Back from the machining plant that our northern dealer looks after. People walk in its aisles, and the plant wants forklifts out of them. It needs a low, driverless battery carrier that drives under a loaded stillage, lifts it off its stand, turns it and sets it down elsewhere. Other dealers report the same need, so plan for 600 a year.

- Load: 1000 kg on top, often oily, packed up to 80 mm off centre. Stillages are 1200 x 900 mm, on three lengthwise runners, 95 wide and 392 apart.
- Stands hold the runners' ends 460 mm above the floor, with 950 mm clear between the legs. The carrier therefore enters across the stillage's length. In the aisle the stillage must travel lengthwise, in a 1.2 m lane, and turn within 1.7 m at junctions.
- Stands elsewhere differ in height. A dealer must be able to adapt the carrier without touching its lift.
- At least 1 m/s loaded and 1.5 m/s empty, with ramps of 1 in 25. The dry concrete floor has dips of 2 mm under a single wheel.
- It must stop within 2 m from any speed and satisfy ISO 3691-4.
- It finds its way by code labels on the floor and under each stillage.
- Eight hours' work on a charge, from the 48 V chargers that dealers stock. One fitter with hand tools must be able to change the battery wherever the lift has stopped.
- Mass without load: 235 kg, as on the dealers' data sheet.

Price belongs in the middle of the market: sound bought drives, but no luxury.

We are a steel fabricator. Our edge tumbler takes pieces up to 300 mm long, and large injection moulds would never pay back at this volume.

## Design

**Under 460 and out again**

The stand sets the heights. I want about 30 mm of air when driving in and about 30 mm of lift before driving out, so the stroke is 60 mm: the top stands at 432 mm lowered and 492 mm raised. A tall body would do it, but then every other stand height means another lift. I keep the body low, with no cover above 216 mm, and bolt a passive riser onto the lift plate: 170 mm of welded square tube and sheet, plus a 2 mm oil-proof rubber mat. Eight M12 bolts, reached from above through the deck, let a dealer swap it for another height.

The top is longer than it is wide, 1030 x 770 mm. In line with the body it passes between the stand's legs and bears on all three runners. Outside the stand it turns a quarter, and the stillage then travels lengthwise. That needs a turntable, since turning the whole carrier would turn the load with it.

**Wheels on an uneven floor**

Two driven wheels at mid-length let the carrier spin on the spot. Casters at both ends carry the overhang. On one rigid frame, a dip under the middle would leave the driven wheels hanging, so I split the frame. The front casters sit on a sub-frame that hinges on two 25 mm pins, 58 mm ahead of the wheel axis. The alternative, sprung drive wheels, would disturb the odometry and the floor camera's height.

The lift stands on both frames: on a pivot 240 mm behind the axis, and on two links whose feet stand on the sub-frame 274 mm ahead of it. With a centred load the links take 240/514 = 47 %. The front casters get 216/316 of that, or 32 %. The rear casters take 29 %, and 39 % presses on the driven wheels.

The hinge does nothing for roll, so all four casters are sprung. Two die springs of 459 N/mm act through a 37:49 mm crank: 918 x (37/49)² = 523 N/mm at the wheel. Together the casters resist roll with 2 x 523 x (181² + 224²), or about 87 kNm/rad. A 2 mm dip over the 742 mm track is 0.0027 rad, which moves about 300 N off one driven wheel. With the load centred, that wheel carries 0.39 x 9810/2 = 1910 N of payload alone, so it keeps its grip.

At the foot of a 1 in 25 ramp the front casters rise 15 mm over 316 mm, or 2.7 degrees; the hinge allows 3.6. Over the crest, the casters' sag under a full load adds nearly a degree and brings the hinge about to its stop; the caster springs must follow the rest. The nose plate's edge, 540 mm ahead, meets 22 mm of ramp with its underside at 31 mm.

Each driven wheel has a 48 V, 750 W servo with a 20:1 planetary reducer: 2.4 x 20 x 0.9 = 43 Nm. With 1270 kg in all, the ramp takes 500 N and rolling drag, at an assumed 2 %, 250 N. That is 37 Nm a wheel.

**A lift that can barely overrun**

Four screw jacks would need height and a belt or shafts to keep them in step. Hydraulics bring a pump, and oil for the dealer to look after. For 60 mm a crank is enough. A 33 mm crank pushes an 80 mm lever on the front of two cross shafts. Bell cranks with 75 mm arms raise four links, and two tie rods keep the shafts together. The crank stands near dead centre at both ends of the stroke, so a failed switch costs about 1 mm into rubber.

Load, riser and table come to about 1100 kg, or 10.8 kN. The crank's lever on the lift is about 33 x 75/80 = 31 mm near mid-stroke, which asks 335 Nm. A third 750 W servo with a 200:1 cycloidal reducer gives 2.4 x 200 x 0.85 = 408 Nm, which leaves 73 Nm for friction in the linkage, and its 4 Nm brake holds 800 Nm. The rod carries about 11 kN at worst. The reducer's bearings are specified for 12.7 kN, and the rod's bush at the lever sees 11,000/(16 x 12) = 57 MPa. The 32 mm hexagon shaft carries 810 Nm at about 130 MPa in shear, and the rod, overhung by 36 mm, adds about 115 MPa in bending. Together that is about 255 MPa, hence 42CrMo4, which yields at 750 MPa when quenched and tempered.

Two 40 mm ground posts in lined bushes keep the lift frame upright under an off-centre load. The rod runs outside the left cheek plate, so a bridge, a brace and an 18 mm stay carry part of its moment to the right one.

A sealed slewing ring with 150 teeth meets a 20-tooth pinion on a 400 W servo with a 40:1 reducer, 300:1 overall. That gives 1.27 x 300 x 0.66 = 250 Nm. An evenly packed stillage has 1000 x (1.2² + 0.9²)/12 = 188 kg m², so it reaches 45 degrees/s in about 0.6 s, before friction. The ring's open middle holds the camera that reads the load's label. No cable crosses the turntable, so it turns without end.

**What our shop can make 600 times**

The frames are mostly laser-cut S235 and S355, welded. Welding moves things, so the closest fits are cut afterwards; the lugs for the lift's pins come reamed, and the welding jig holds them in line. The hinge bores are reamed in line, the drive holes in both girders are drilled in one jig, and the ring's seat is milled in one set-up with the turn drive's. The pinned plates of the linkage are cut and reamed, and faced where end float matters. Small pieces go through the tumbler; large plates get chamfers instead.

The lift plate is 10 mm aluminium, with two 6 mm deep pockets where the riser does not bear on it. The shells, fascias and front cover are 3 mm vacuum-formed ABS. One shell form serves both ends, and so does one fascia form; only the front fascia gets the scanner's slot. Among the plastic pieces, only the wheel arches, just under 300 mm long, and the TPU treads justify a mould.

**Stopping, wiring and getting in**

A safety scanner looks out under the front chin through a 352 mm slot, and another looks over the rear cover. Contact edges and two stop buttons back them up. The motors brake at 1.2 m/s² after 0.1 s, so an empty stop from 1.8 m/s takes 0.18 + 1.8²/2.4 = 1.53 m. Loaded down the ramp, 80 Nm a wheel gives 1600/1270 - 0.39 = 0.87 m/s², and a stop from 1.2 m/s takes 0.95 m.

The harness passes the lift in two steel ducts. The turn motor's cable hangs in a loop between two clips, one on the lift frame and one on the fixed shelf.

The lift is built on a bench, lowered in by hoist and pinned at four points. Electrics, battery, tail, skin, turntable and riser follow. The battery lies between the rear casters. With the rear cover, shell, strap and bolted tail off, it slides out backward below the lift.

**Against the brief**

- 1000 kg: met by calculation in the drives' torque and the lift's shaft, with a proof load still to come. The strength of frames and riser, and the linkage's life under repeated lifts, are not shown and must be worked out before release. The 80 mm offset and the mat's grip on an oily stillage are to be tested.
- Stand: met in size, at 432 and 492 mm less a few millimetres of caster sag, and 832 mm wide over the bumpers.
- Lane and junction: met in size, at 1030 mm across the turned riser and 1.50 m for the spinning stillage. Missed in use, here and at the stand: the scanner's field, 150 mm wider than the stillage on each side, fills the lane and is wider than the gap between a stand's legs, so it would stop the carrier at both. Each place needs a narrower field, whose width and speed have to be worked out in the ISO 3691-4 assessment and then tested, and the stand also needs a marked zone kept free of people, since the stillage is wider than the field can be there.
- Other stand heights: met by changing the riser; braking with a taller one is to be tested.
- Speed: met by the drives, at 1.2 m/s loaded and 1.8 m/s empty; whether the narrower fields and the brake tests leave the 1 and 1.5 m/s asked for is still to be shown.
- Ramp: met by calculation at the foot; the crest with a full load is to be tested. Dips: met for a centred load; off centre or empty, to be tested.
- Stopping: met by calculation on dry floor with a centred load; with an offset load or none in a dip, to be tested. ISO 3691-4: missed until the gap under the lift plate is made safe, the scanner's fields are settled and the sides are watched while a stillage turns, for its corners sweep 750 mm out from the middle and the model has no field for that; the whole carrier is then to be assessed.
- Labels: cameras are provided for both; reading is to be tested.
- Eight hours: to be tested. 48 V x 40 Ah allows 240 W on average, and a full load at 1.2 m/s takes 250 x 1.2 = 300 W on the level before losses, so the duty decides. The plant's must be added up first, and the battery enlarged if it asks for more. The battery is a 48 V one, but its match with the dealers' chargers is also to be tested.
- Battery change by one fitter: to be tested. The battery weighs 18 kg.
- 235 kg: missed. My estimate is about 270 kg, and the steel frames and the linkage are why. Taking out 35 kg would need lighter, dearer frames; can the dealers' data sheet say 270 kg instead?
- Price: not costed. Quotes for the bought units and our shop's hours, at 600 a year, have to be set against the market first.

Weak spots remain. Braking with a badly placed load in a dip uses most of a dry floor's grip on the level and may exceed it down a ramp, and an oily floor will lengthen stops. Brake tests on a dry floor, with the load at its worst, in a dip and down the ramp, must set the speeds that the safety controller allows, so that every stop stays within 2 m. Oil on the floor must be cleaned up before the carrier runs there, for on a ramp it can leave too little grip to stop from any speed. The open gap under the lift plate closes to 17.5 mm at the gear guard, and nobody may reach in while the lift moves. The carrier is not to be released until a guard, or a sensor that stops the lift, keeps it from crushing a hand there without blocking the rear scanner's view through the gap, the sides are watched while a stillage turns, and the fields and speeds are settled. The model has none of this yet: its gap is still open, with no guard or sensor, and it lacks the narrower fields, their speeds, the watch on the sides and the marked zone at the stand. I have allowed the lift reducer a case of only 127 mm, which is tight for 410 Nm; that unit and the sprung casters must be settled with their suppliers before the plates are released.

design.py (build123d, millimetres) builds the pieces and their assembly, and ends with product, the parts list, where each made piece names the folder of its shop programs. Its other words: bodies: what moves as one, the first standing still; joins: how the copies of a body hold; joints: a tree, each at 0 in the pose drawn; stops: copies that meet at the end of a range; loops: pins that close a linkage; couples: gears, screws, belts and cables; rolls: how it runs on the floor; springs: their two ends; cables: drawn only; order: each copy with the way it comes from, and how far; show: about six seconds of the product at work; along: threaded on before the wire is fixed; carries: the load of its use; yearly: how many are made in a year; spec: the ratings, loads, sizes and flows of such a product; drives: what moves each axis; tools: tool points with their payload. Part 1 of 4:

FILE: design.py
"""Lifting warehouse robot for 1000 kg, with turntable and riser. The front is -y; the lift is raised and the turntable stands at 90 degrees."""

from functools import cache
from math import acos, asin, atan2, cos, degrees, hypot, pi, radians, sin, sqrt, tan

from build123d import *


SIDES = (1, -1)
CLEARANCE = {3: 3.4, 4: 4.5, 5: 5.5, 6: 6.6, 8: 9, 10: 11, 12: 13.5, 16: 17.5}  # ISO 273, medium
BASE = (Align.CENTER, Align.CENTER, Align.MIN)
EDGE_BREAK = 0.4  # the chamfer on cut edges that a hand meets; they are drawn square

# Body outline, at the shell's lower edge; an inset is measured inward from it
HALF_WIDTH, NOSE, NOSE_R, CORNER_R = 402, 552, 750, 115
CORNER_X = HALF_WIDTH - CORNER_R
CORNER_Y = NOSE - NOSE_R + sqrt((NOSE_R - CORNER_R) ** 2 - CORNER_X**2)

# Shells and covers
WALL, WALL_SCATTER = 3, 0.2
SHELL_Z, SHELL_TOP, SHELL_LEDGE = 65, 173, 66
SHELL_PROFILE = [(-0.5, 55), (4.5, 147), (7.5, 160), (19, SHELL_TOP), (100, SHELL_TOP)]
MOUTH_X, MOUTH_TOP, CHIN_Z, CHIN_X = 313, 131, 99, (81, 117)
FACET, FACET_END = [(2.6, 55), (4.4, 146)], 462  # the sunk field round the mouth
WINDOW, WINDOW_Z = (100, 43), 137
LIGHT_END, LIGHT_TOP, LIGHT_T = 255, 86, 6
COVER_TOP, COVER_HALF, COVER_FRONT, COVER_INSET, DIMPLE = 216, 377, 416, 24, 5
COVER_SEAT = COVER_TOP - DIMPLE
OPENING_HALF, OPENING_FRONT, OPENING_REAR = 188, 306, 250
FASCIA_INSET, FASCIA_HALF, FASCIA_Z = 12, 325, (39, 140)
CONTROL_X, CONTROL_Z, POCKET_DEPTH, PANEL, PANEL_HOLE, PANEL_DEPTH = 228, 95, 11, (86, 56), (78, 48), 3
STOP_HOLE = 22.5  # IEC 60947-5-1, 22 mm
RIM_INSET, RIM_T, RIM_TOP, BUMPER_H, BUMPER_PROUD = 8, 4, 62, 30, 14
ARCH_R, ARCH_X, ARCH_DEPTH, ARCH_EAR = (103, 117), 379, 25, (134, 46)
COVER_SEAM, REAR_COVER_T = 100, 2
SHELL_POSTS, NOSE_POSTS = [(s * 348, y) for y in (-250, -375) for s in SIDES], [(s * 156, -491) for s in SIDES]
COVER_SCREWS = [*SHELL_POSTS[:2], (175, -342), (-175, -342)]
FASCIA_PAD, FASCIA_PAD_AT = (36, 52, 3.5), (322, 120)  # the raised ends beside the lights
SILL, SILL_WALL, SILL_HOLE = (34, 10), 2, 10
SCAN_Y, SCAN_SLOT = -490, (352, 22)  # an open slot under the chin, for a field of 160 degrees
FASCIA_SCREWS, RIM_SCREW_Z, BUMPER_LEAD = (-290, -160, 160, 290), 50, (-300, 47)

# Wheels and casters
WHEEL_R, WHEEL_W, TRACK, HUB_R, HUB_WEB, CAP_D, CAP_T, CAP_CIRCLE = 100, 55, 742, 92, 10, 182, 3, 170
CAP_RING = (154, 3, 1)  # the groove inside the rim: diameter, width, depth
TREAD_KEYS, TREAD_KEY = 12, (8, 3)
CASTER_X, REAR_CASTER_X, CASTER_Y, CASTER_H, CASTER_R, CASTER_W, CASTER_TRAIL = 181, 224, 394, 103, 37.5, 35, 20
CASTER_PLATE, CASTER_PLATE_T, CASTER_HOLES = (130, 100), 8, (105, 75)  # the screws lie outside the wheels
# Each caster's wheels ride on a sprung arm, so that the casters give way to a twisted floor and both drive wheels keep their load. Points are (y, z) from the swivel's axis
CASTER_AXLE, CASTER_PIVOT, CASTER_PIN, CASTER_EYE, CASTER_SWING = (CASTER_TRAIL, CASTER_R), (-29, 31), 12, 10, 7
CASTER_CROWN, CASTER_RACE, CASTER_CHEEKS = (84, 82), (64, 87), (28, 34)  # diameter and underside of each race; inner and outer face of the fork's cheeks
DIE_SPRING, DIE_SPRING_RATE, DIE_SPRING_FITTED = (25, 12.5, 25), 459, 24.5  # ISO 10243, extra heavy: hole, rod and free length; N/mm
DIE_SPRING_X, DIE_SPRING_AT, SPRING_SEAT_T, SPRING_SEAT_Z = 14, (-24, 68), 8, (55, 79.5)  # they lie level, between a seat on the arm and one in the fork
FORK_SEAT = DIE_SPRING_AT[0] - DIE_SPRING_FITTED
POCKET_HALF, POCKET_WALL, POCKET_OPEN, ROOF_T, ROOF_WINDOW, ROOF_WINDOW_Y = 74, 6, 50, 10, (70, 56), -20
POCKET_Y = CASTER_Y - POCKET_HALF - POCKET_WALL

# Main frame and sub-frame
FLOOR_Z, FLOOR_T, FLOOR_ENDS, CENTRE_HOLE, CAMERA_PLATE_CIRCLE = 25, 6, (-430, 450), 200, 216
FLOOR_TOP = FLOOR_Z + FLOOR_T
NOSE_TOP, RIM_RISE, TAIL_SCREWS = FLOOR_TOP + FLOOR_T, (340, 365), [(s * x, y) for x, y in ((332, 425), (374, 335)) for s in SIDES]
TAIL_GAP, TAIL_HOLE, TAIL_WASHER = 4, 9, (6.4, 17, 3)  # the tail is a weldment of its own: it clears floor plate and battery tray by the gap, and floats on its screws
THICK, THIN = 12, 8  # the usual plate thicknesses; plate as rolled may be 8 % over
LASH_HOLE = 9  # for a cable tie
GIRDER_X, GIRDER_T, GIRDER_TAB, GIRDER_TAB_Y, CROSS_Y, CROSS_TOP = 324, 10, 40, 280, 58, 110
RAIL_X, RAIL, RAIL_WALL = 230, 40, 4
RAIL_LENGTH = POCKET_Y - CROSS_Y - THIN
HINGE_Y, HINGE_R, HINGE_PIN, HINGE_BUSH, HINGE_SWING, FORK_W, ARM_W = -58, 22, 25, 28, 3.6, 50, 25
THRUST_WASHER = (HINGE_PIN + 0.3, 40, 4)  # a pair, picked in steps of 0.5 to centre the sub-frame, locates the left arm; the right arm floats 4.5 each way
FORK_SLOT = ARM_W + 2 * THRUST_WASHER[2] + 1
HINGE_Z = FLOOR_TOP + HINGE_R
KEEPER_T, KEEPER_GROOVE, KEEPER_SCREWS = 4, 4.4, [(50, -8), (66, -8)]
SUB_Z, SUB_FRONT, SUB_REAR, SUB_RIB = 28, -376, -294, (290, 26)
SUB_TOP = SUB_Z + THICK
LIMITER_Y, LIMITER_SEAT, SPRING = -345, 28, (38, 3, 4, 69)  # spring: outside, wire, coils, free length
LIMITER_TRAVEL = (HINGE_Y - LIMITER_Y) * sin(radians(HINGE_SWING)) + 0.5  # the post leans a little at its stops
SHELF_TOP, SHELF_T, SHELF_HALF, SHELF_Y, SHELF_FEET = 146, 4, 276, (-445, -320), [(s * 294, y) for y in (-335, -410) for s in SIDES]
RIB_H = 40
POCKET_BEND, SHELF_BEND = 13.5, 7.5  # inside radii of the bends in S355

# Gearmotors. Flange: side, hole pitch, screw; output: diameter, hole circle, screw, spigot
PILOT, FLANGE_T, OUTPUT_FACE, DRIVE_DOWELS = 100, 8, 28, [(31, 51), (-31, -51)]
DRIVE_FLANGE, DRIVE_OUTPUT = (116, 96, 8), (80, 60, 8, 32)
LIFT_FLANGE, LIFT_OUTPUT = (128, 104, 10), (88, 68, 10, 20)
OUTPUT_CIRCLE, SPIGOT, CRANK_CIRCLE, CRANK_SPIGOT = DRIVE_OUTPUT[1], DRIVE_OUTPUT[3], LIFT_OUTPUT[1], LIFT_OUTPUT[3]

# Lift; points are (y, z), heights those of the raised lift
STROKE, ARM, TIE_ARM, LEVER, LEVER_LEAN, THROW, LINK = 60, 75, 80, 80, 60, 33, 110
SWING = degrees(asin(STROKE / 2 / ARM))
SHAFTS, CRANK_AT = [(-268, 98), (104, 98)], (-108, 98)
HEX, HUB_EYE, JOURNAL, JOURNAL_BUSH = 32, 32, 45, 50
PIN, PIN_HEAD, PIN_BUSH, EYE, SMALL_EYE, LEAD_IN = 16, 3, 18, 18, 15, 0.5
LUG_HOLE = PIN + 0.2  # lugs are reamed loose and welded on a jig's bar, which holds them in line to 0.2
CRANK_D, CRANK_T, CRANK_SEAT, CRANK_PIN, CRANK_BUSH = 110, 15, 25, 20, 23
SWITCH_R, SWITCH_GAP, SWITCH_SLOT = 58, 2, (20, 12.5)
HOOD_X, HOOD_Y, HOOD_Z, HOOD_SCREWS = 212, (-170, -50), (84, 174, 193), [(-155, 187), (-65, 187)]
# The plates of every fork are faced and the spacers turned, each to 0.05: a shaft keeps 0.55 to 1.45 of end float, a pin 0.45 to 0.75 at its clip
FORK_GAP = THICK + 2
GRIP = 2 * THIN + FORK_GAP
ARM_X, TIE_X, CHEEK_X = 119, 144, 160  # middle planes
SLEEVE_END = CHEEK_X + FORK_GAP / 2
ROD_X = SLEEVE_END + FORK_GAP + GRIP / 2
LUG_H, LINK_DOWEL, LINK_DOWEL_AT = 29, 4, (34, 10)
# The lift base stands on a pivot and on two leaning links, so that the drive wheels bear 39 % of a load, the front casters 32 % and the rear casters 29 %
PIVOT, BASE_LINK, BASE_LINK_AT = (240, 86), (24, 98), (-274, 44)
BASE_LINK_TOP = (BASE_LINK_AT[0] + BASE_LINK[0], BASE_LINK_AT[1] + BASE_LINK[1])
LIMITER_AT = (LIMITER_Y, SUB_TOP + LUG_H)
CHEEK_TOP, BRIDGE_Z, BRIDGE_W, BRIDGE_SCREWS, BRIDGE_DOWELS, BRIDGE_DOWEL = 197, 150, 84, (-34, 0, 34), (-17, 17), 5
BRACE_Y, BRACE_Z, BRACE_W, BRACE_SCREWS = -200, 35, 42, (-12, 12)
STAY_D, STAY_THREAD, NECK_R = 18, (LIFT_FLANGE[2], 26), 16  # the neck is the cheek's part over the drive motor
GUIDE_X, GUIDE_D, GUIDE_PLAY, GUIDE_FOOT, GUIDE_RECESS, BUFFER_T = 72, 40, 0.1, 115, 2, 6
GUIDE_LINER, GUIDE_SEAT, GUIDE_FLANGE, GUIDE_CIRCLE, POST_THREAD = (44, 40), 52, (78, 6), 66, (16, 34)
FRAME_Z, FRAME_FRONT = 267, -290
FRAME_TOP = FRAME_Z + THICK
BRACKET_X, BRACKET_SCREWS = (-95, 20), [(-75, -278), (0, -278)]

# Turntable and riser
MODULE, RING_TEETH, PINION_TEETH, BACKLASH, PINION_W, PINION_BORE, KEY = 3, 150, 20, 0.15, 26, 20, 6
TURNED, PINION_ANGLE, TURN_HOLES, TURN_PILOT = 90, -75.6, 54, 50
RING_H, RING_BORE, RING_RACE, INNER_CIRCLE, OUTER_CIRCLE, HOME_R = 32, 300, 368, 330, 410, 120
RING_SEAT, RING_DOWEL = 1, 10  # the ring's seat is milled this deep after welding
RING_Z = FRAME_TOP - RING_SEAT
PINION_LIFT, FENCE_H = 2, 22  # above the lift frame; the heads of the guard's screws pass 5.3 over the fence
GUARD_R, GUARD_H, GUARD_T, GUARD_HOLE, GUARD_CIRCLE, GUARD_BEND = 316, 15, 1.5, 584, 602, 6
PLATE, PLATE_T, PLATE_END_R, PLATE_CORNER_R = (1030, 770), 10, 750, 190
PLATE_POCKET_Y, PLATE_POCKET_LENGTH, PLATE_POCKET_RIM, PLATE_POCKET_DEPTH = 270, 800, 12, 6  # under the riser, in the plate's unloaded margins
PLATE_Z = RING_Z + RING_H
RISER_Z, RISER_H, DECK_T, DECK_HOLE, SKIRT_T = PLATE_Z + PLATE_T, 170, 3, 270, 1.5
MAT_T, KEY_HOLE = 2, 22
TUBE, TUBE_WALL, BEAM_Y, BEAM_LENGTH, LEG_XS, RUNNER_X, FOOT_T = 50, 2, 165, 900, (-345, -135, 135, 345), 392, 6
STUB = RISER_H - DECK_T - TUBE - FOOT_T
FOOT_BOLT_PITCH, FOOT_DOWEL, PRESS_NUT_HOLE = 96, 240, 17
SKIRT_GAP, SKIRT_FLANGE, SKIRT_FLANGE_Z = 2, (20, 2), 8  # the skirt stands clear of the lift plate, with a flange inside its lower edge

# Electrics: length, width, height and middle of each unit
BATTERY, BATTERY_Y, STRAP_X, STRAP_W, STRAP_GROOVE = (276, 296, 135), 349, 157, 40, 3
TRAY, TRAY_AT, TRAY_SCREWS = (136, 230, 5), (252, 190), (85, 295)
TRAY_TOP = FLOOR_TOP + RAIL + TRAY[2]
TRAY_UNIT, TRAY_UNITS_Y = 100, (117, 167)
BOARD, BOARD_Y, BOARD_HOLES, BOARD_LIFT = (110, 80, 1.6), 240, (100, 70), 7
SHELF_UNITS = {"Computer": (170, 80, 25, (-140, -400)), "Safety controller": (110, 76, 25, (60, -402)), "Radio": (70, 60, 22, (205, -397))}
DRIVER, DRIVER_AT, IMU, IMU_AT = (176, 44, 104), (297, -210), (40, 54, 18), (0, 103)
RESISTOR, RESISTOR_AT, SPEAKER_AT = (90, 30, 24), (358, -175), (55, 161)
DUCT, DUCT_X, DUCT_Z = (44, 28, 1.5), 245, 160  # width, height, sheet
DUCT_SCREWS = (SHELF_Y[1] - THIN / 2, CROSS_Y + THIN / 2)
DUCT_Y = sum(DUCT_SCREWS) / 2
POWER_PLUGS = {"J1": (-20, -26), "J2": (-20, 26), "J3": (20, 26), "J4": (20, -26)}
LIGHT_PLUGS = {"J1": (-32, -28), "J7": (0, -28), "J8": (32, -28), **{f"J{k + 4}": (17 * k, 28) for k in range(-2, 3)}}
EAR, EAR_T = 6, 3
CLAMP_R, CLAMP_REACH = 5.5, 14  # a cable clamp's loop, and from its middle to its screw
CLAMP_SPACER = (4.3, 10, 8)  # under the rib's clamp: it keeps the turn motor's loop off the rib and the cover's edge
LOOP_X, LOOP_Z = CHEEK_X + THICK / 2 + CLAMP_R, 200
EDGE_CLAMP, FRAME_CLAMP, CHEEK_CLAMP, RIB_CLAMP = (62, FRAME_Z + THICK / 2), (LOOP_X - CLAMP_REACH, -128), (-262, LOOP_Z - CLAMP_REACH), (-30, 176)
NOSE_BRACKET_Y, PORT_BRACKET_Y, NOSE_UNIT_FACE, NOSE_UNIT_HOLES, MOUNT_HOLES = SCAN_Y, -506, -548, 76, [(24, 24), (-24, -24)]
NOSE_FEET, PORT_FEET = ([(s * x, y - 14) for s in SIDES] for x, y in ((100, NOSE_BRACKET_Y), (62, PORT_BRACKET_Y)))
SCANNER_R, SCANNER_BACK, SCANNER_H, SCAN_PLANE, SCANNER_SOCKET = 45, 52, 80, 50, 22
SCANNER_HOLES = [(s * 51, y) for y in (14, 42) for s in SIDES]
REAR_SCAN_AT, STAND_H, STAND_HALF, STAND_SCREWS = (-234, 388), 30, 58, [(0, -70), (0, 22)]  # it scans 193 above the floor; the screws are placed from the caster's axis
CAMERA_TOP, CAMERA_SCREWS, CAMERA_FIX = 115, [(16, 0), (-16, 0)], [(42, 98), (-42, 98)]


def polar(radius, angle, centre=(0, 0)):
    return centre[0] + radius * cos(radians(angle)), centre[1] + radius * sin(radians(angle))


def circle_of(diameter, count, start=0):
    return [polar(diameter / 2, start + 360 * k / count) for k in range(count)]


def corners(a, b, centre=(0, 0)):
    return [(centre[0] + s * a / 2, centre[1] + t * b / 2) for s in SIDES for t in SIDES]


def both_sides(points):
    return [(s * x, y) for x, y in points for s in SIDES]


def moved(points, to):
    return [(to[0] + x, to[1] + y) for x, y in points]


def row(count, pitch, y=0):
    return [((k - (count - 1) / 2) * pitch, y) for k in range(count)]


def symmetric(points):
    """A closed outline from its half at +x."""
    return [*points, *((-x, *rest) for x, *rest in reversed(points))]


def at(origin, z, x=None):
    """A place whose z axis points along z."""
    return Plane(origin, x_dir=x, z_dir=z).location


def block(xs, ys, zs, mode=Mode.ADD):
    with Locations((sum(xs) / 2, sum(ys) / 2, sum(zs) / 2)):
        add(Solid.make_box(*(size := [abs(b - a) for a, b in (xs, ys, zs)]), Plane([-v / 2 for v in size])), mode=mode)


def boss(diameter, z0, z1, points=((0, 0),), plane=Plane.XY, mode=Mode.ADD):
    add([Solid.make_cylinder(diameter / 2, z1 - z0, Plane(plane.from_local_coords((x, y, z0)), plane.x_dir, plane.z_dir)) for x, y in points], mode=mode)


def bore(diameter, z0, z1, points=((0, 0),), plane=Plane.XY):
    boss(diameter, z0, z1, points, plane, Mode.SUBTRACT)


def countersink(size, top, points):
    """Through holes for ISO 10642 screws, whose heads are 2.24 d across."""
    head, hole = 1.12 * size, CLEARANCE[size] / 2
    bore(2 * hole, top - 20, top, points)
    add([Solid.make_cone(hole, head, head - hole, Plane((x, y, top - head + hole))) for x, y in points], mode=Mode.SUBTRACT)


def blind_hole(diameter, depth, mouth, mode=Mode.SUBTRACT):
    """With the drill's point; it runs from the plane `mouth` toward -z."""
    boss(diameter, -depth, 0, plane=mouth, mode=mode)
    add(Solid.make_cone(0, diameter / 2, 0.3 * diameter, mouth.offset(-depth - 0.3 * diameter)), mode=mode)


def bush_seat(diameter, thickness, points=((0, 0),)):
    """Reamed holes through a plate, with a lead-in on both faces."""
    bore(diameter, 0, thickness, points)
    add([Solid.make_cone(diameter / 2 + LEAD_IN, diameter / 2, LEAD_IN, Plane((x, y, z), (1, 0, 0), (0, 0, s))) for x, y in points for z, s in ((0, 1), (thickness, -1))], mode=Mode.SUBTRACT)


def rounded(points, radius=0):
    """A polygon with rounded corners; a third number of a point is its own radius."""
    turn = sum(a[0] * b[1] - a[1] * b[0] for a, b in zip(points, [*points[1:], points[0]]))
    with BuildSketch(mode=Mode.PRIVATE) as sketch:
        Polygon(*[p[:2] for p in points[:: 1 if turn > 0 else -1]], align=None)
        for x, y, r in [(*p, radius)[:3] for p in points]:
            if r:
                fillet(sketch.vertices().sort_by_distance((x, y, 0))[0], r)
    return sketch.sketch


def outline(inset):
    """The body seen from above."""
    with BuildSketch(mode=Mode.PRIVATE) as sketch:
        x = HALF_WIDTH - inset
        y = NOSE - NOSE_R + sqrt((NOSE_R - inset) ** 2 - x**2)
        with BuildLine():
            for s in SIDES:
                Line((s * x, -y), (s * x, y))
                ThreePointArc((-x, s * y), (0, s * (NOSE - inset)), (x, s * y))
        make_face()
        fillet(sketch.vertices(), CORNER_R - inset)
    return sketch.sketch


def band(profile, end):
    """A section (inset, height, radius) led round the body's front, from y = -end on one side to the other."""
    section = Plane.XZ * rounded([(-p[0], *p[1:]) for p in profile]).face()
    side = Pos(HALF_WIDTH, -CORNER_Y) * section
    nose_angle = degrees(asin(CORNER_X / (NOSE_R - CORNER_R)))
    nose_axis = Axis((0, NOSE_R - NOSE, 0), (0, 0, 1))
    with BuildPart(mode=Mode.PRIVATE) as part:
        extrude(side, CORNER_Y - end, dir=(0, 1, 0))
        revolve(side, Axis((CORNER_X, -CORNER_Y, 0), (0, 0, -1)), 90 - nose_angle)
        mirror(about=Plane.YZ)
        revolve((Pos(0, -NOSE) * Rot(Z=-90) * section).rotate(nose_axis, -nose_angle), nose_axis, 2 * nose_angle)
    return part.part


def strip(inset, thickness, z0, z1, end):
    return band([(inset, z0), (inset + thickness, z0), (inset + thickness, z1), (inset, z1)], end)


def on_nose(x, z, inset):
    """A plane on the body's curved front, facing out."""
    angle = asin(x / (NOSE_R - inset))
    return Plane((x, NOSE_R - NOSE - (NOSE_R - inset) * cos(angle), z), (cos(angle), sin(angle), 0), (sin(angle), -cos(angle), 0))


def inward(points, distance):
    """A polyline moved square to itself, toward its right."""
    normals = [Vector(b[1] - a[1], a[0] - b[0]).normalized() for a, b in zip(points, points[1:])]
    shifts = [(m + n) * (distance / (1 + m.dot(n))) for m, n in zip([normals[0], *normals], [*normals, normals[-1]])]
    return [(x + s.X, y + s.Y) for (x, y), s in zip(points, shifts)]


def folded(points, thickness, bend=None):
    """The section of a bent sheet: one face follows the points, the metal lies to their right, the inside radius is `bend`, or 1.25 t."""
    other, radii, bend = inward(points, thickness), [(0, 0)], bend or 1.25 * thickness
    for a, b, c in zip(points, points[1:], points[2:]):
        left = (b[0] - a[0]) * (c[1] - b[1]) > (b[1] - a[1]) * (c[0] - b[0])
        radii.append((bend, bend + thickness)[:: 1 if left else -1])
    radii.append((0, 0))
    return rounded([(*p, r[0]) for p, r in zip(points, radii)] + [(*p, r[1]) for p, r in zip(other, radii)][::-1])


def taper(length, root, tip):
    """A lever's outline: two round ends and their tangents."""
    lean = degrees(acos((root - tip) / length))
    with BuildSketch(mode=Mode.PRIVATE) as sketch:
        with BuildLine():
            ThreePointArc(polar(root, lean), (-root, 0), polar(root, -lean))
            ThreePointArc(polar(tip, -lean, (length, 0)), (length + tip, 0), polar(tip, lean, (length, 0)))
            for s in SIDES:
                Line(polar(root, s * lean), polar(tip, s * lean, (length, 0)))
        make_face()
    return sketch.sketch


def dog_bone(length, eye, width):
    with BuildSketch(mode=Mode.PRIVATE) as sketch:
        with Locations((0, 0), (length, 0)):
            Circle(eye)
        Rectangle(length, width, align=(Align.MIN, Align.CENTER))
        fillet([v for v in sketch.vertices() if abs(abs(v.Y) - width / 2) < 0.01], 15)
    return sketch.sketch


def hexagon(across_flats):
    with BuildSketch(mode=Mode.PRIVATE) as sketch:
        RegularPolygon(across_flats / 2, 6, major_radius=False)
    return sketch.sketch


def plate(sketch, thickness, mode=Mode.ADD):
    extrude(sketch, thickness, dir=(0, 0, 1), mode=mode)


def turned(points, mode=Mode.ADD):
    """Revolves an outline of (radius, z) about z."""
    revolve(Plane.XZ * rounded(points), Axis.Z, mode=mode)


def ring(bore_d, outside, z0, z1, lead=0.5):
    """The outline of a ring with a lead-in on each edge."""
    a, b = bore_d / 2, outside / 2
    return [(a + lead, z0), (b - lead, z0), (b, z0 + lead), (b, z1 - lead), (b - lead, z1), (a + lead, z1), (a, z1 - lead), (a, z0 + lead)]


def square_tube(size, wall, length):
    with BuildSketch(mode=Mode.PRIVATE) as sketch:
        RectangleRounded(size, size, 2 * wall)
        RectangleRounded(size - 2 * wall, size - 2 * wall, wall, mode=Mode.SUBTRACT)
    plate(sketch.sketch, length)


def flank(length, tip):
    """The angle from a bell crank arm's middle line to where its edge passes the end switches."""
    return degrees(acos((HUB_EYE - tip) / length) - acos(HUB_EYE / SWITCH_R))


# The linkage as drawn
ARM_TIPS = [polar(ARM, SWING, shaft) for shaft in SHAFTS]
TIE_PINS = [polar(TIE_ARM, 90 + SWING, shaft) for shaft in SHAFTS]
LINK_TOPS = [(y, z + LINK) for y, z in ARM_TIPS]
SWITCH_ANGLES = (90 + SWING + flank(TIE_ARM, SMALL_EYE), -SWING - flank(ARM, EYE))  # up and down: an edge of the rear bell crank reaches each at its end of the stroke
SWITCHES = [polar(SWITCH_R, angle, SHAFTS[1]) for angle in SWITCH_ANGLES]
LEVER_TIP, LEVER_LOW = (polar(LEVER, LEVER_LEAN + s * SWING, SHAFTS[0]) for s in SIDES)
REACH, REACH_LOW = (hypot(y - CRANK_AT[0], z - CRANK_AT[1]) for y, z in (LEVER_TIP, LEVER_LOW))
ROD = round((REACH + REACH_LOW) / 2)
CRANK_ANGLE = degrees(atan2(LEVER_TIP[1] - CRANK_AT[1], LEVER_TIP[0] - CRANK_AT[0]) - acos((THROW**2 + REACH**2 - ROD**2) / (2 * THROW * REACH)))
CRANK_TIP = polar(THROW, CRANK_ANGLE, CRANK_AT)
ROD_ANGLE = degrees(atan2(LEVER_TIP[1] - CRANK_TIP[1], LEVER_TIP[0] - CRANK_TIP[0]))
PINION_AT = polar(MODULE * (RING_TEETH + PINION_TEETH) / 2, PINION_ANGLE)


def ears(length, centre=(0, 0), angle=0):
    """The two fixing holes of an electric unit."""
    return [polar(s * (length / 2 + EAR), angle, centre) for s in SIDES]


DRIVE_HOLES, LIFT_HOLES = (corners(pitch, pitch) for _, pitch, _ in (DRIVE_FLANGE, LIFT_FLANGE))
CRANK_SCREWS, CRANK_DOWELS, RING_DOWELS = circle_of(CRANK_CIRCLE, 6)[1:], circle_of(CRANK_CIRCLE, 2, 90), circle_of(INNER_CIRCLE, 2, 90)
GUIDES = both_sides([(GUIDE_X, 0)])
STAND_FEET = moved(STAND_SCREWS, (-REAR_CASTER_X, CASTER_Y))
FLOOR_EARS = [*ears(IMU[0], IMU_AT), *moved(MOUNT_HOLES, SPEAKER_AT), *(p for unit, middle in ((DRIVER, DRIVER_AT), (RESISTOR, RESISTOR_AT)) for c in both_sides([middle]) for p in ears(unit[0], c, 90))]
SHELF_EARS = [p for length, _, _, centre in SHELF_UNITS.values() for p in ears(length, centre)]
TRAY_EARS = [p for y in TRAY_UNITS_Y for p in ears(TRAY_UNIT, (0, y - TRAY_AT[1]))]
BOARD_POSTS = corners(*BOARD_HOLES, (0, BOARD_Y - TRAY_AT[1]))


# ---------------------------------------------------------------- shells and covers


@cache
def shell_form(depth):
    """The solid that lies `depth` under the shell's outer face."""
    foot, crease, brow, rim, ledge = inward(SHELL_PROFILE, depth)
    low = SHELL_PROFILE[0][1]
    with BuildPart(mode=Mode.PRIVATE) as part:
        add(band([(foot[0], low), (*crease, 12 - depth), (*brow, 9 - depth), (*rim, 8 - depth), ledge, (ledge[0], low)], 80))
        with BuildPart(mode=Mode.SUBTRACT):
            add(band([(-10, low), *((inset + depth, z) for inset, z in FACET), (-10, FACET[1][1])], LIGHT_END))
            split(bisect_by=Plane((0, depth - FACET_END, low), z_dir=(0, -1, 0.03)))
        # nose boss round the window
        plans = [Plane.XY.offset(z) * rounded(inward([(175, -490), (140, y + 26), (76, y), (-76, y), (-140, y + 26), (-175, -490)], depth)) for z, y in ((low, -NOSE - 4), (SHELL_TOP - 5 - 0.4 * depth, -NOSE + 2), (SHELL_TOP - depth, -NOSE + 7 - 0.6 * depth))]
        add(Solid.make_loft([plan.wire() for plan in plans], ruled=True))
        # flare that rises from the light to the wheel
        sections = []
        for y, top in ((LIGHT_END + 35, LIGHT_TOP - 6.5), (80, 102)):
            points = inward([(-5, low), (lean := (top - low) / 20 - 5, top), (lean + 11, top + 18)], depth)
            points = [(points[0][0], low), points[1], points[2], (20, points[2][1]), (20, low)]
            sections.append((Plane.XZ.offset(y) * rounded([(HALF_WIDTH - i, z) for i, z in points])).wire())
        flare = Solid.make_loft(sections, ruled=True)
        add([flare, flare.mirror(Plane.YZ)])
    return part.part


def mouth():
    """The shell's opening for the fascia, seen from the front."""
    return rounded(symmetric([(CHIN_X[0], CHIN_Z, 12), (CHIN_X[1], MOUTH_TOP, 12), (MOUTH_X - 5, MOUTH_TOP, 6), (MOUTH_X, LIGHT_TOP), (MOUTH_X, 40)]))


def make_shell():
    # The same shell closes the rear end
    with BuildPart() as part:
        add(shell_form(0))
        add(shell_form(WALL), mode=Mode.SUBTRACT)
        split(bisect_by=Plane.XY.offset(SHELL_Z))
        extrude(outline(SHELL_LEDGE), COVER_TOP, dir=(0, 0, 1), mode=Mode.SUBTRACT)
        with BuildSketch(Plane.XZ.offset(CORNER_Y)):
            add(mouth())
            with Locations((0, WINDOW_Z)):
                RectangleRounded(*WINDOW, 3.5)
        extrude(amount=NOSE, mode=Mode.SUBTRACT)
        extrude(Plane.YZ * rounded([(-LIGHT_END, 0), (-LIGHT_END, LIGHT_TOP, 5), (-NOSE - 10, LIGHT_TOP), (-NOSE - 10, 0)]), NOSE, both=True, mode=Mode.SUBTRACT)
        bore(2 * ARCH_R[1] + 2, -NOSE, NOSE, [(0, WHEEL_R)], Plane.YZ)
        block((-NOSE, NOSE), (-ARCH_R[1] - 1, 0), (0, WHEEL_R), Mode.SUBTRACT)
        bore(CLEARANCE[4], SHELL_TOP - WALL, SHELL_TOP, SHELL_POSTS + NOSE_POSTS)
    return part.part


@cache
def cover_form(depth):
    """The raised deck of the front cover, `depth` under its outer face. It runs down behind the wheels with their arches."""
    low, top, lean = SHELL_TOP + WALL - depth, COVER_TOP - depth, tan(radians(5))
    with BuildPart(mode=Mode.PRIVATE) as part:
        for z in (low, top):
            inset = depth + (z - SHELL_TOP - WALL) * lean
            with BuildSketch(Plane.XY.offset(z)):
                add(rounded(symmetric([(COVER_HALF - inset, inset - COVER_FRONT, 55 - inset), (COVER_HALF - inset, 120)])))
        loft(ruled=True)
        with BuildSketch(Plane.YZ):
            with Locations((-0.1 * depth, WHEEL_R)):
                Rectangle(150, 150, align=Align.MIN)
                Circle(top - WHEEL_R, mode=Mode.SUBTRACT)
        extrude(amount=HALF_WIDTH, both=True, mode=Mode.SUBTRACT)
        rim = [e for e in part.edges() if abs(e.center().Z - top) < 0.01 and e.center().Y < -1 or e.center().Y > 1 and e.center().Z > low + 1]
        fillet(rim, 7 - depth)
        with BuildPart(mode=Mode.PRIVATE) as dimple:
            floor = 9 + 0.5 * depth
            turned([(0, 0), (floor, 0, 4 + depth), (floor + 2 * DIMPLE, 2 * DIMPLE), (0, 2 * DIMPLE)])
        with Locations(*[(x, y, COVER_SEAT - depth) for x, y in COVER_SCREWS]):
            add(dimple, mode=Mode.SUBTRACT)
    return part.part


def lift_opening():
    return rounded(symmetric([(OPENING_HALF, -OPENING_FRONT), (OPENING_HALF, OPENING_REAR)]), 30)


def make_front_cover():
    with BuildPart() as part:
        with BuildSketch(Plane.XY.offset(SHELL_TOP)):
            add(outline(COVER_INSET))
            split(bisect_by=Plane.XZ.offset(-COVER_SEAM))
        extrude(amount=WALL, dir=(0, 0, 1))
        add(cover_form(0))
        add(cover_form(WALL), mode=Mode.SUBTRACT)
        fillet(part.faces().sort_by(Axis.Z)[0].inner_wires().edges(), WALL - 0.2)
        extrude(lift_opening(), COVER_TOP, mode=Mode.SUBTRACT)
        for s in SIDES:
            bore(2 * ARCH_R[0] + 4, *sorted((s * (COVER_HALF - 15), s * HALF_WIDTH)), [(0, WHEEL_R)], Plane.YZ)
        bore(CLEARANCE[4], SHELL_TOP, COVER_TOP, COVER_SCREWS)
    return part.part


def make_rear_cover():
    with BuildPart() as part:
        with BuildSketch():
            add(outline(COVER_INSET))
            split(bisect_by=Plane.XZ.offset(-COVER_SEAM - 1), keep=Keep.BOTTOM)
            add(lift_opening(), mode=Mode.SUBTRACT)
        extrude(amount=REAR_COVER_T, dir=(0, 0, 1))
        bore(CLEARANCE[4], 0, REAR_COVER_T, [(x, -y) for x, y in SHELL_POSTS + NOSE_POSTS])
        bore(2 * SCANNER_R + 2, 0, REAR_COVER_T, [REAR_SCAN_AT])  # for the rear scanner's head
    return part.part


@cache
def fascia_form(depth):
    """The fascia's curved face with its raised ends, the stop button's pocket and the display's seat, `depth` under the outside."""
    with BuildPart(mode=Mode.PRIVATE) as part:
        boss(2 * (NOSE_R - FASCIA_INSET - depth), 0, COVER_TOP, [(0, NOSE_R - NOSE)])
        for x, z in both_sides([FASCIA_PAD_AT]):
            for sunk in (0, 6):
                with BuildSketch(on_nose(x, z, FASCIA_INSET).offset(FASCIA_PAD[2] - sunk - depth)):
                    spread = sunk - 0.4 * depth
                    RectangleRounded(FASCIA_PAD[0] + 2 * spread, FASCIA_PAD[1] + 2 * spread, 5 + spread)
            loft(ruled=True)
        block((-FASCIA_HALF - 12, FASCIA_HALF + 12), (-NOSE, -445), (FASCIA_Z[0] - 12, FASCIA_Z[1] + 12), Mode.INTERSECT)
        pocket = on_nose(CONTROL_X, CONTROL_Z, FASCIA_INSET).offset(-POCKET_DEPTH - depth).location
        revolve(pocket * (Plane.XZ * rounded([(0, 0), (28.5 + 0.41 * depth, 0, 3 + depth), (48.5 + 0.41 * depth, 20), (0, 20)])), pocket.z_axis, mode=Mode.SUBTRACT)
        with BuildSketch(on_nose(-CONTROL_X, CONTROL_Z, FASCIA_INSET).offset(-PANEL_DEPTH - depth)):
            RectangleRounded(PANEL[0] + 2 + 0.8 * depth, PANEL[1] + 2 + 0.8 * depth, 4 + 0.4 * depth)
        with BuildSketch(on_nose(-CONTROL_X, CONTROL_Z, FASCIA_INSET).offset(5 - PANEL_DEPTH - depth)):
            RectangleRounded(PANEL[0] + 12 + 0.8 * depth, PANEL[1] + 12 + 0.8 * depth, 9 + 0.4 * depth)
        loft(ruled=True, mode=Mode.SUBTRACT)
    return part.part


def fascia_cuts():
    """The display's opening and the notch behind the shell's window, seen from the front."""
    seat = on_nose(-CONTROL_X, CONTROL_Z, FASCIA_INSET).offset(-PANEL_DEPTH - WALL / 2)
    with BuildSketch(mode=Mode.PRIVATE) as sketch:
        with Locations((seat.origin.X, CONTROL_Z)):
            RectangleRounded(-PANEL_HOLE[0] * seat.z_dir.Y - WALL * seat.z_dir.X, PANEL_HOLE[1], 4.5)
        with Locations((0, WINDOW_Z)):
            RectangleRounded(WINDOW[0] + 4, WINDOW[1] + 4, 5)
    return sketch.sketch


def scan_slot():
    with BuildSketch(mode=Mode.PRIVATE) as sketch:
        with Locations((0, NOSE_TOP + SCAN_PLANE)):
            RectangleRounded(*SCAN_SLOT, 3.5)
    return sketch.sketch


def make_tail_fascia():
    # The fascia without the scanner's slot
    with BuildPart() as part:
        add(fascia_form(0))
        add(fascia_form(WALL), mode=Mode.SUBTRACT)
        block((-FASCIA_HALF, FASCIA_HALF), (-NOSE, 0), FASCIA_Z, Mode.INTERSECT)
        bore(STOP_HOLE, -20, 0, plane=on_nose(CONTROL_X, CONTROL_Z, FASCIA_INSET))
        extrude(Plane.XZ * fascia_cuts(), NOSE, mode=Mode.SUBTRACT)
        for x in FASCIA_SCREWS:
            bore(CLEARANCE[4], -10, 1, plane=on_nose(x, RIM_SCREW_Z, FASCIA_INSET))
    return part.part


def make_fascia():
    blank = make_tail_fascia()
    with BuildPart() as part:
        add(blank)
        extrude(Plane.XZ * scan_slot(), NOSE, mode=Mode.SUBTRACT)
    return part.part


def corner_strip(inset, thickness, height, short=0):
    """A strip round one corner of the body, centred on z = 0."""
    with BuildPart(mode=Mode.PRIVATE) as part:
        add(strip(inset, thickness, -height / 2, height / 2, LIGHT_END + 0.5 + short))
        end = on_nose(MOUTH_X + 2 + short, 0, 0)
        split(bisect_by=Plane(end.origin, z_dir=end.x_dir))
    return part.part


def make_light_diffuser():
    with BuildPart() as part:
        add(corner_strip(-2, LIGHT_T, LIGHT_TOP - SHELL_Z - 2))
        fillet(part.edges().filter_by(Axis.X).group_by(Axis.Y)[-1], 5)
    return part.part


def make_led_strip():
    with BuildPart() as part:
        add(corner_strip(LIGHT_T - 2, 3, 12, short=5))
    return part.part


def make_bumper():
    """A rubber safety edge with two ribs. The contact closes in the first 2 of its stroke; the chamber behind gives 10 more before the shell is met."""
    low, mid, face = RIM_TOP - BUMPER_H, RIM_TOP - BUMPER_H / 2, -BUMPER_PROUD
    with BuildPart() as part:
        add(band([(RIM_INSET, low), (face, low, 8), (face, mid - 2), (face + 2, mid), (face, mid + 2), (face, RIM_TOP, 8), (RIM_INSET, RIM_TOP)], LIGHT_END))
        for inset, depth in ((face + 3.5, 2), (face + 7, 12)):
            add(strip(inset, depth, low + 5, RIM_TOP - 5, LIGHT_END + 5), mode=Mode.SUBTRACT)
    return part.part


SILL_Y = (ARCH_R[1] + 1, LIGHT_END - 1)


def make_sill():
    """A hollow trim that runs flush from the wheel's arch to the bumper. The origin lies under the arch's screw, which is reached through it."""
    with BuildPart() as part:
        with BuildSketch(Plane.YZ.offset(SILL_Y[0] - ARCH_EAR[0])):
            with Locations((0, SILL[1] / 2)):
                RectangleRounded(*SILL, SILL_WALL + 1)
                RectangleRounded(*(size - 2 * SILL_WALL for size in SILL), 1, mode=Mode.SUBTRACT)
        extrude(amount=SILL_Y[1] - SILL_Y[0])
        bore(SILL_HOLE, 0, SILL[1])
    return part.part


def arch_form(radius, depth):
    """A drafted arch, open below; z points out of the body and the origin lies on the wheel's axis."""
    with BuildPart(mode=Mode.PRIVATE) as part:
        with BuildSketch():
            Circle(radius)
            Rectangle(2 * radius, 2 * WHEEL_R, align=(Align.CENTER, Align.MAX))
        extrude(amount=depth, taper=2)
        fillet(part.edges().group_by(Axis.Z)[-1], radius - ARCH_R[1] + 5)
        split(bisect_by=Plane((0, FLOOR_TOP + 1 - WHEEL_R, 0), z_dir=(0, 1, -0.035)))
    return part.part


def make_wheel_arch():
    screws = both_sides([(ARCH_EAR[0], ARCH_EAR[1] - WHEEL_R)])
    sill = HALF_WIDTH - RIM_INSET - RIM_T - ARCH_X
    with BuildPart() as part:
        add(arch_form(ARCH_R[1], ARCH_DEPTH))
        with BuildSketch():  # ears with screw bosses behind the sill
            with Locations((0, screws[0][1])):
                SlotCenterToCenter(2 * ARCH_EAR[0], 26)
        extrude(amount=WALL, taper=2)
        with Locations(*screws):
            Cone(4.8, 4.4, sill, align=BASE)
        add(arch_form(ARCH_R[1] - WALL, ARCH_DEPTH - WALL), mode=Mode.SUBTRACT)
        bore(2 * ARCH_R[0], 0, ARCH_DEPTH)
        block((-ARCH_R[0], ARCH_R[0]), (-WHEEL_R, 0), (0, ARCH_DEPTH), Mode.SUBTRACT)
        bore(3.3, 0, sill, screws)
    return part.part


def plate_outline(inset=0):
    """The lift plate and the riser seen from above."""
    length, width, radius = PLATE[0] / 2 - inset, PLATE[1] / 2 - inset, PLATE_END_R - inset
    x = length - radius + sqrt(radius**2 - width**2)
    with BuildSketch(mode=Mode.PRIVATE) as sketch:
        with BuildLine():
            for s in SIDES:
                Line((-x, s * width), (x, s * width))
                ThreePointArc((s * x, -width), (s * length, 0), (s * x, width))
        make_face()
        fillet(sketch.vertices(), PLATE_CORNER_R - inset)
    return sketch.sketch


def make_stillage():
    """The load: a ribbed steel box with a lid, on a pallet with three runners."""
    deck, box, runner = (450, 600), (430, 560), (RUNNER_X, 556, 95)
    under, floor, top = 121, 170, 604
    with BuildPart() as part:
        for x in (-runner[0], 0, runner[0]):
            xs = (x - runner[2] / 2, x + runner[2] / 2)
            block(xs, (-runner[1], runner[1]), (0, under))
            block((xs[0] + 2, xs[1] - 2), (2 - runner[1], runner[1] - 2), (2, 56), Mode.SUBTRACT)
            for ys in ((-515, -98), (0, 515)):
                block(xs, ys, (58, under), Mode.SUBTRACT)
        for s in SIDES:  # plates for the code labels
            block((-36, 36), (s * runner[1], s * (runner[1] + 2)), (48, under - 6))
            block([s * (runner[0] + runner[2] / 2 + d) for d in (0, 2)], (-88, -10), (62, under - 4))
        with BuildPart():
            block((-deck[0], deck[0]), (-deck[1], deck[1]), (under, floor))
            fillet(edges(), 5)
        block((3 - deck[0], deck[0] - 3), (3 - deck[1], deck[1] - 3), (under + 1.5, floor - 1.5), Mode.SUBTRACT)
        block((-box[0], box[0]), (-box[1], box[1]), (floor, top))
        block((17 - box[0], box[0] - 17), (17 - box[1], box[1] - 17), (floor, top), Mode.SUBTRACT)
        panel = [(0, 203), (15, 203), (15, 281), (5, 291), (5, 343), (15, 353), (15, 424), (5, 434), (5, 484), (15, 494), (15, 574), (0, 574)]
        for plane, half, span in ((Plane.XZ, box[0], box[1]), (Plane.YZ, box[1], box[0])):
            for s in SIDES:
                extrude(plane * rounded([(s * (half - d), z) for d, z in panel]), span - 34, both=True, mode=Mode.SUBTRACT)
                for z0, z1 in ((293, 341), (436, 482)):
                    extrude(plane * rounded([(s * (half - d), z) for d, z in ((18, z0 - 11), (7, z0), (7, z1), (18, z1 + 11))]), span - 36, both=True, mode=Mode.SUBTRACT)
                for along_wall, _ in row(4, 0.45 * span):  # stitch welds at the foot of the frame and of the panel
                    for d, z in ((0, floor), panel[1]):
                        extrude(plane.offset(along_wall) * rounded([(s * (half - d + a), z + b) for a, b in ((0, 0), (6, 0), (0, 6))]), 14, both=True)
                extrude(plane * rounded([(s * (half - d), top - z) for d, z in ((0, 0), (3, 0), (0, 4))]), span, both=True, mode=Mode.SUBTRACT)  # seam under the lid
        block((-box[0] - 10, box[0] + 10), (-box[1] - 10, box[1] + 10), (top, top + 12))
        block((-box[0] + 17, box[0] - 17), (-box[1] + 17, box[1] - 17), (top, top + 10.5), Mode.SUBTRACT)
        for x, s in corners(2 * box[0] - 56, 2):  # lifting hooks
            with BuildLine(Plane.YZ.offset(x)) as hook:
                FilletPolyline(*[(s * (box[1] + d), z) for d, z in ((3, 430), (3, 552), (50, 552), (50, 494))], radius=22)
            with BuildSketch(Plane(hook.line @ 0, z_dir=hook.line % 0)):
                Circle(7)
            sweep()
    return part.part


# ---------------------------------------------------------------- main frame and sub-frame


def both_ends(points):
    return [(s * x, s * y) for s in SIDES for x, y in points]

def make_floor_plate():
    with BuildPart() as part:
        with BuildSketch():
            for end, gap in zip(FLOOR_ENDS, (0, TAIL_GAP)):
                add(outline(RIM_INSET + RIM_T + gap) & rounded(symmetric([(HALF_WIDTH, 0), (HALF_WIDTH, end)])))
            add(rounded(symmetric([(35, -130, 20), (120, -32, 20), (268, -32), (268, -NOSE)]), 8), mode=Mode.SUBTRACT)  # room for the sub-frame
            Circle(CENTRE_HOLE / 2, mode=Mode.SUBTRACT)
            for s in SIDES:
                add(rounded([(s * 338, -82, 6), (s * 338, 82, 6), (s * 400, 104), (s * 400, -104)]), mode=Mode.SUBTRACT)
            with Locations(*both_sides([(REAR_CASTER_X, CASTER_Y + POCKET_HALF)])):
                RectangleRounded(2 * POCKET_HALF, 4 * POCKET_HALF, 20, mode=Mode.SUBTRACT)
            with Locations((0, 320)):
                RectangleRounded(240, 210, 20, mode=Mode.SUBTRACT)  # under the battery's tray
            with Locations(*corners(2 * GIRDER_X + GIRDER_T, 2 * GIRDER_TAB_Y)):
                Rectangle(GIRDER_T + 0.2, GIRDER_TAB + 0.2, mode=Mode.SUBTRACT)
        extrude(amount=FLOOR_T, dir=(0, 0, 1))
        bore(CLEARANCE[6], 0, FLOOR_T, both_ends(SHELL_POSTS))
        bore(6, 0, FLOOR_T, SHELF_FEET + TAIL_SCREWS)
        bore(4, 0, FLOOR_T, [*FLOOR_EARS, *circle_of(CAMERA_PLATE_CIRCLE, 4, 45)])
    return part.part


def end_plate():
    """Lapped on top of the floor plate, so that the body's end clears a ramp of 3 degrees. It is drawn underside up."""
    plate(outline(RIM_INSET + RIM_T), FLOOR_T)
    plate(rounded(symmetric([(250, -468, 20), (280, -451, 20), (308, -451, 2), (308, -388, 6), (360, -388, 4), (360, -318, 6), (HALF_WIDTH, -318), (HALF_WIDTH, NOSE)])), FLOOR_T, Mode.SUBTRACT)
    countersink(6, FLOOR_T, NOSE_POSTS)


def make_nose_plate():
    with BuildPart() as part:
        end_plate()
        plate(rounded(symmetric([(STAND_HALF + 2, SCAN_Y), (STAND_HALF + 2, SCAN_Y + SCANNER_BACK, 6)])), FLOOR_T)  # tongue under the scanner
        bore(6, 0, FLOOR_T, NOSE_FEET)
        bore(4, 0, FLOOR_T, moved(SCANNER_HOLES, (0, SCAN_Y)))
    return part.part


def make_tail_plate():
    """It unbolts with all that stands on it, and the battery slides out behind at any height of the lift."""
    bay = BATTERY[0] / 2 + 2.5 + TAIL_GAP
    with BuildPart() as part:
        end_plate()
        plate(rounded(symmetric([(bay, -BATTERY_Y - BATTERY[1] / 2 - TAIL_GAP, 2), (bay, 0)])), FLOOR_T, Mode.SUBTRACT)
        bore(6, 0, FLOOR_T, PORT_FEET)
        bore(TAIL_HOLE, 0, FLOOR_T, [(x, -y) for x, y in TAIL_SCREWS])
    return part.part


def make_side_girder():
    """Two tabs in the floor plate set the wheel's toe. The gearmotor passes clear through, and two dowels place it."""
    with BuildPart() as part:
        with BuildSketch():
            add(rounded(symmetric([(66, 164, 12), (110, 84, 30), (320, 50), (320, FLOOR_TOP)])))
            with Locations(*both_sides([(GIRDER_TAB_Y, FLOOR_TOP)])):
                Rectangle(GIRDER_TAB, 2 * FLOOR_T - 2)
            with Locations((0, WHEEL_R)):
                Circle(PILOT / 2 + 1, mode=Mode.SUBTRACT)
            add(rounded(symmetric([(14, 39, 4), (14, WHEEL_R)])), mode=Mode.SUBTRACT)  # the driver's way to the keeper's screws
        extrude(amount=GIRDER_T)
        bore(8, 0, GIRDER_T, moved(DRIVE_HOLES, (0, WHEEL_R)))
        bore(6, 0, GIRDER_T, moved(DRIVE_DOWELS, (0, WHEEL_R)))
        bore(LASH_HOLE, 0, GIRDER_T, both_sides([(80, 105), (160, 60), (240, 47)]))
    return part.part


def make_cross_member():
    with BuildPart() as part:
        with BuildSketch():
            add(rounded(symmetric([(GIRDER_X, FLOOR_TOP), (GIRDER_X, CROSS_TOP)])))
            with Locations(*both_sides([(75, 66), (160, 66)])):
                SlotOverall(60, 36, mode=Mode.SUBTRACT)
        extrude(amount=THIN)
        bore(6, 0, THIN, CAMERA_FIX)
        bore(LASH_HOLE, 0, THIN, both_sides([(210, 90), (290, 90)]))
        bore(4, -CROSS_TOP, 12 - CROSS_TOP, both_sides([(DUCT_X, THIN / 2)]), Plane.XZ)
    return part.part


def make_rail():
    with BuildPart() as part:
        square_tube(RAIL, RAIL_WALL, RAIL_LENGTH)
        bore(4, RAIL / 2 - RAIL_WALL, RAIL / 2, [(0, y - CROSS_Y - THIN) for y in TRAY_SCREWS], Plane.XZ)
    return part.part


def make_hinge_fork():
    """The bar passes under the drive motor and ends in two eyes."""
    length, top = CROSS_Y - HINGE_Y, 3
    with BuildPart() as part:
        with BuildSketch() as sketch:
            Circle(HINGE_R)
            add(rounded([(0, -HINGE_R), (length, -HINGE_R), (length, top), (0, top)]))
            fillet(sketch.vertices().sort_by_distance((HINGE_R, top, 0))[0], 10)
        extrude(amount=FORK_W)
        block((-HINGE_R, HINGE_R + 3), (-HINGE_R, HINGE_R), ((FORK_W - FORK_SLOT) / 2, (FORK_W + FORK_SLOT) / 2), Mode.SUBTRACT)
        bore(HINGE_PIN, 0, FORK_W)
        bore(6, 0, 16, KEEPER_SCREWS)
        bore(6, FORK_W - 16, FORK_W, KEEPER_SCREWS)
    return part.part


def make_hinge_pin():
    r, groove, end = HINGE_PIN / 2 - 0.02, FORK_W + KEEPER_GROOVE, FORK_W + 8
    with BuildPart() as part:
        turned([(0, 0), (r - 1, 0), (r, 1), (r, FORK_W), (r - 3, FORK_W), (r - 3, groove), (r, groove), (r, end - 1), (r - 1, end), (0, end)])
    return part.part


def make_keeper():
    """Its fork lies in the hinge pin's groove."""
    with BuildPart() as part:
        with BuildSketch():
            add(rounded([(-16, -4), (17, -4), (17, -19), (75, -19), (75, 1), (24, 1), (12, 17), (-16, 17)], 2))
            with Locations((0, -10)):
                SlotCenterToCenter(20, HINGE_PIN - 5.5, rotation=90, mode=Mode.SUBTRACT)
        extrude(amount=KEEPER_T)
        bore(CLEARANCE[6], 0, KEEPER_T, KEEPER_SCREWS)
    return part.part


def make_sub_frame_arm():
    with BuildPart() as part:
        with BuildSketch():
            Circle(HINGE_R)
            Rectangle(POCKET_Y + HINGE_Y, 2 * HINGE_R, align=(Align.MAX, Align.CENTER))
        extrude(amount=ARM_W)
        bore(HINGE_BUSH, 0, ARM_W)
    return part.part


def make_sub_frame_plate():
    """It joins both arms and both caster pockets, and ends ahead of the base links."""
    arm, wall, outer = RAIL_X - ARM_W / 2, CASTER_X - POCKET_HALF - POCKET_WALL, CHEEK_X + 22
    with BuildPart() as part:
        with BuildSketch():
            add(rounded(symmetric([(wall, SUB_FRONT), (wall, -POCKET_Y), (arm, -POCKET_Y), (arm, -226), (outer, -246, 8), (outer, SUB_REAR, 8)])))
        extrude(amount=THICK)
    return part.part


def make_sub_frame_rib():
    """It stands on the plate and ties the backs of both pockets together."""
    with BuildPart() as part:
        block((-SUB_RIB[0] / 2, SUB_RIB[0] / 2), (0, SUB_RIB[1]), (0, THIN))
    return part.part


def make_caster_wall():
    with BuildPart() as part:
        plate(folded([(-POCKET_HALF, POCKET_OPEN), (-POCKET_HALF, -POCKET_HALF), (POCKET_HALF, -POCKET_HALF), (POCKET_HALF, POCKET_OPEN)], POCKET_WALL, POCKET_BEND), CASTER_H - FLOOR_TOP)
    return part.part


def make_caster_roof():
    half = POCKET_HALF + POCKET_WALL
    with BuildPart() as part:
        with BuildSketch():
            add(rounded(symmetric([(half, -half, POCKET_BEND + POCKET_WALL), (half, POCKET_OPEN, 2)])))
            with Locations((0, ROOF_WINDOW_Y)):
                RectangleRounded(*ROOF_WINDOW, 12, mode=Mode.SUBTRACT)
        extrude(amount=ROOF_T)
        bore(10, 0, ROOF_T, corners(*CASTER_HOLES))
        bore(6, 0, ROOF_T, both_sides([(REAR_CASTER_X - STRAP_X, 0)]) + STAND_SCREWS)
        bore(LASH_HOLE, 0, ROOF_T, both_sides([(42, -60), (62, -60)]))
    return part.part


def make_bumper_rail():
    with BuildPart() as part:
        add(strip(RIM_INSET, RIM_T, FLOOR_Z, RIM_TOP, ARCH_R[1] + 1))
        extrude(Plane.YZ * rounded([(-RIM_RISE[0], FLOOR_Z), (-RIM_RISE[1], FLOOR_TOP), (-NOSE, FLOOR_TOP), (-NOSE, FLOOR_Z)]), HALF_WIDTH, both=True, mode=Mode.SUBTRACT)
        for x in FASCIA_SCREWS:
            bore(4, -1, 10, plane=on_nose(x, RIM_SCREW_Z, FASCIA_INSET))
        bore(CLEARANCE[4], -HALF_WIDTH, HALF_WIDTH, [(-ARCH_EAR[0], ARCH_EAR[1])], Plane.YZ)
        bore(8, 0, HALF_WIDTH, [BUMPER_LEAD], Plane.YZ)
    return part.part


def lug(height):
    with BuildSketch(mode=Mode.PRIVATE) as sketch:
        Circle(EYE)
        Rectangle(2 * EYE, height, align=(Align.CENTER, Align.MAX))
        Circle(LUG_HOLE / 2, mode=Mode.SUBTRACT)
    plate(sketch.sketch, THIN)


def make_lug():
    with BuildPart() as part:
        lug(LUG_H)
    return part.part


def make_pivot_lug():
    with BuildPart() as part:
        lug(PIVOT[1] - FLOOR_TOP)
    return part.part


def make_link_lug():
    """It stands on the sub-frame's plate against the caster pocket, and reaches back under the front shaft."""
    wall, notch, seat = -POCKET_Y - BASE_LINK_AT[0], SUB_REAR - BASE_LINK_AT[0], SUB_TOP - BASE_LINK_AT[1]
    with BuildPart() as part:
        with BuildSketch():
            Circle(SMALL_EYE)
            add(rounded([(0, SMALL_EYE), (wall + 28, SMALL_EYE, 25), (wall + 6, 36), (wall, 36), (wall, seat), (notch, seat), (notch, -SMALL_EYE), (0, -SMALL_EYE)]))
        extrude(amount=THICK)
        bush_seat(PIN_BUSH, THICK)
    return part.part


def make_pivot_gusset():
    with BuildPart() as part:
        block((0, RAIL_X - RAIL / 2 - CHEEK_X + GRIP / 2), (0, RAIL - 6), (0, THIN))
    return part.part


def make_shelf():
    """Bridges the front casters, carries the controls and is the eye of the swing limiter."""
    front = SHELF_Y[0] - SHELF_BEND - SHELF_T
    with BuildPart() as part:
        hat = [(-306, FLOOR_TOP + SHELF_T), (-SHELF_HALF, FLOOR_TOP + SHELF_T), (-SHELF_HALF, SHELF_TOP)]
        extrude(Plane.XZ.offset(-SHELF_Y[1]) * folded(symmetric(hat), SHELF_T, SHELF_BEND), SHELF_Y[1] - SHELF_Y[0])
        extrude(Plane.YZ * folded([(front, SHELF_TOP - 25), (front, SHELF_TOP), (SHELF_Y[0] + 5, SHELF_TOP)], SHELF_T, SHELF_BEND), SHELF_HALF - 20, both=True)
        with BuildSketch():
            with Locations((0, LIMITER_Y)):
                RectangleRounded(THICK + 3, 19, 1)
        extrude(amount=SHELF_TOP, mode=Mode.SUBTRACT)
        bore(CLEARANCE[6], 0, SHELF_TOP, SHELF_FEET)
        bore(4, 0, SHELF_TOP, [*SHELF_EARS, *COVER_SCREWS[2:]])
    return part.part


def make_shelf_rib():
    """Stiffens the shelf against the limiter's stops, and carries the cable ducts' front ends and the leads between them."""
    with BuildPart() as part:
        plate(rounded(symmetric([(SHELF_HALF - 12, SHELF_TOP), (SHELF_HALF - 12, DUCT_Z, 3), (DUCT_X - 30, DUCT_Z, 10), (140, SHELF_TOP + RIB_H, 50)])), THIN)
        bore(4, 0, THIN, [RIB_CLAMP])
        bore(LASH_HOLE, 0, THIN, both_sides([(x, SHELF_TOP + RIB_H - 13) for x in (70, 135)]))
        bore(4, -DUCT_Z, 10 - DUCT_Z, both_sides([(DUCT_X, THIN / 2)]), Plane.XZ)
    return part.part


LIMITER_TOP = SHELF_TOP + LIMITER_TRAVEL - LIMITER_AT[1]
SPRING_LENGTH = SHELF_TOP - SHELF_T - LIMITER_AT[1] - LIMITER_SEAT


def make_limiter_post():
    """Eye, spring seat, the shoulder that ends the upward swing, and the stem for the retainer."""
    shoulder = SHELF_TOP - SHELF_T - LIMITER_TRAVEL - LIMITER_AT[1]
    with BuildPart() as part:
        with BuildSketch():
            add(rounded(symmetric([(21, -EYE, 14), (21, LIMITER_SEAT), (14, LIMITER_SEAT), (14, shoulder), (8, shoulder), (8, LIMITER_TOP)])))
        extrude(amount=THICK)
        bush_seat(PIN_BUSH, THICK)
        bore(6, -LIMITER_TOP, 16 - LIMITER_TOP, [(0, THICK / 2)], Plane.XZ)
    return part.part


def make_retainer():
    with BuildPart() as part:
        boss(28, 0, 4)
        bore(CLEARANCE[6], 0, 4)
    return part.part


def make_limiter_spring():
    with BuildPart() as part:
        boss(SPRING[0], 0, SPRING_LENGTH)
        bore(SPRING[0] - 2 * SPRING[1], 0, SPRING_LENGTH)
    return part.part


def post(foot):
    height = SHELL_TOP - WALL - foot
    boss(16, 0, height)
    bore(6, 0, 14)
    bore(4, height - 12, height)


def make_shell_post():
    with BuildPart() as part:
        post(FLOOR_TOP)
    return part.part


def make_nose_post():
    with BuildPart() as part:
        post(NOSE_TOP)
    return part.part


# ---------------------------------------------------------------- wheels

HUB_SEAT = GIRDER_X + GIRDER_T + OUTPUT_FACE - TRACK / 2  # the web's inner face, from the wheel's middle
HUB_DISH, HUB_PAD = 78, 44
RIM_POCKETS = [Plane(point, (0, 0, 1), point) for point in circle_of(2 * HUB_R, TREAD_KEYS, 15)]  # the tread fills them, and is keyed to the rim as well as bonded
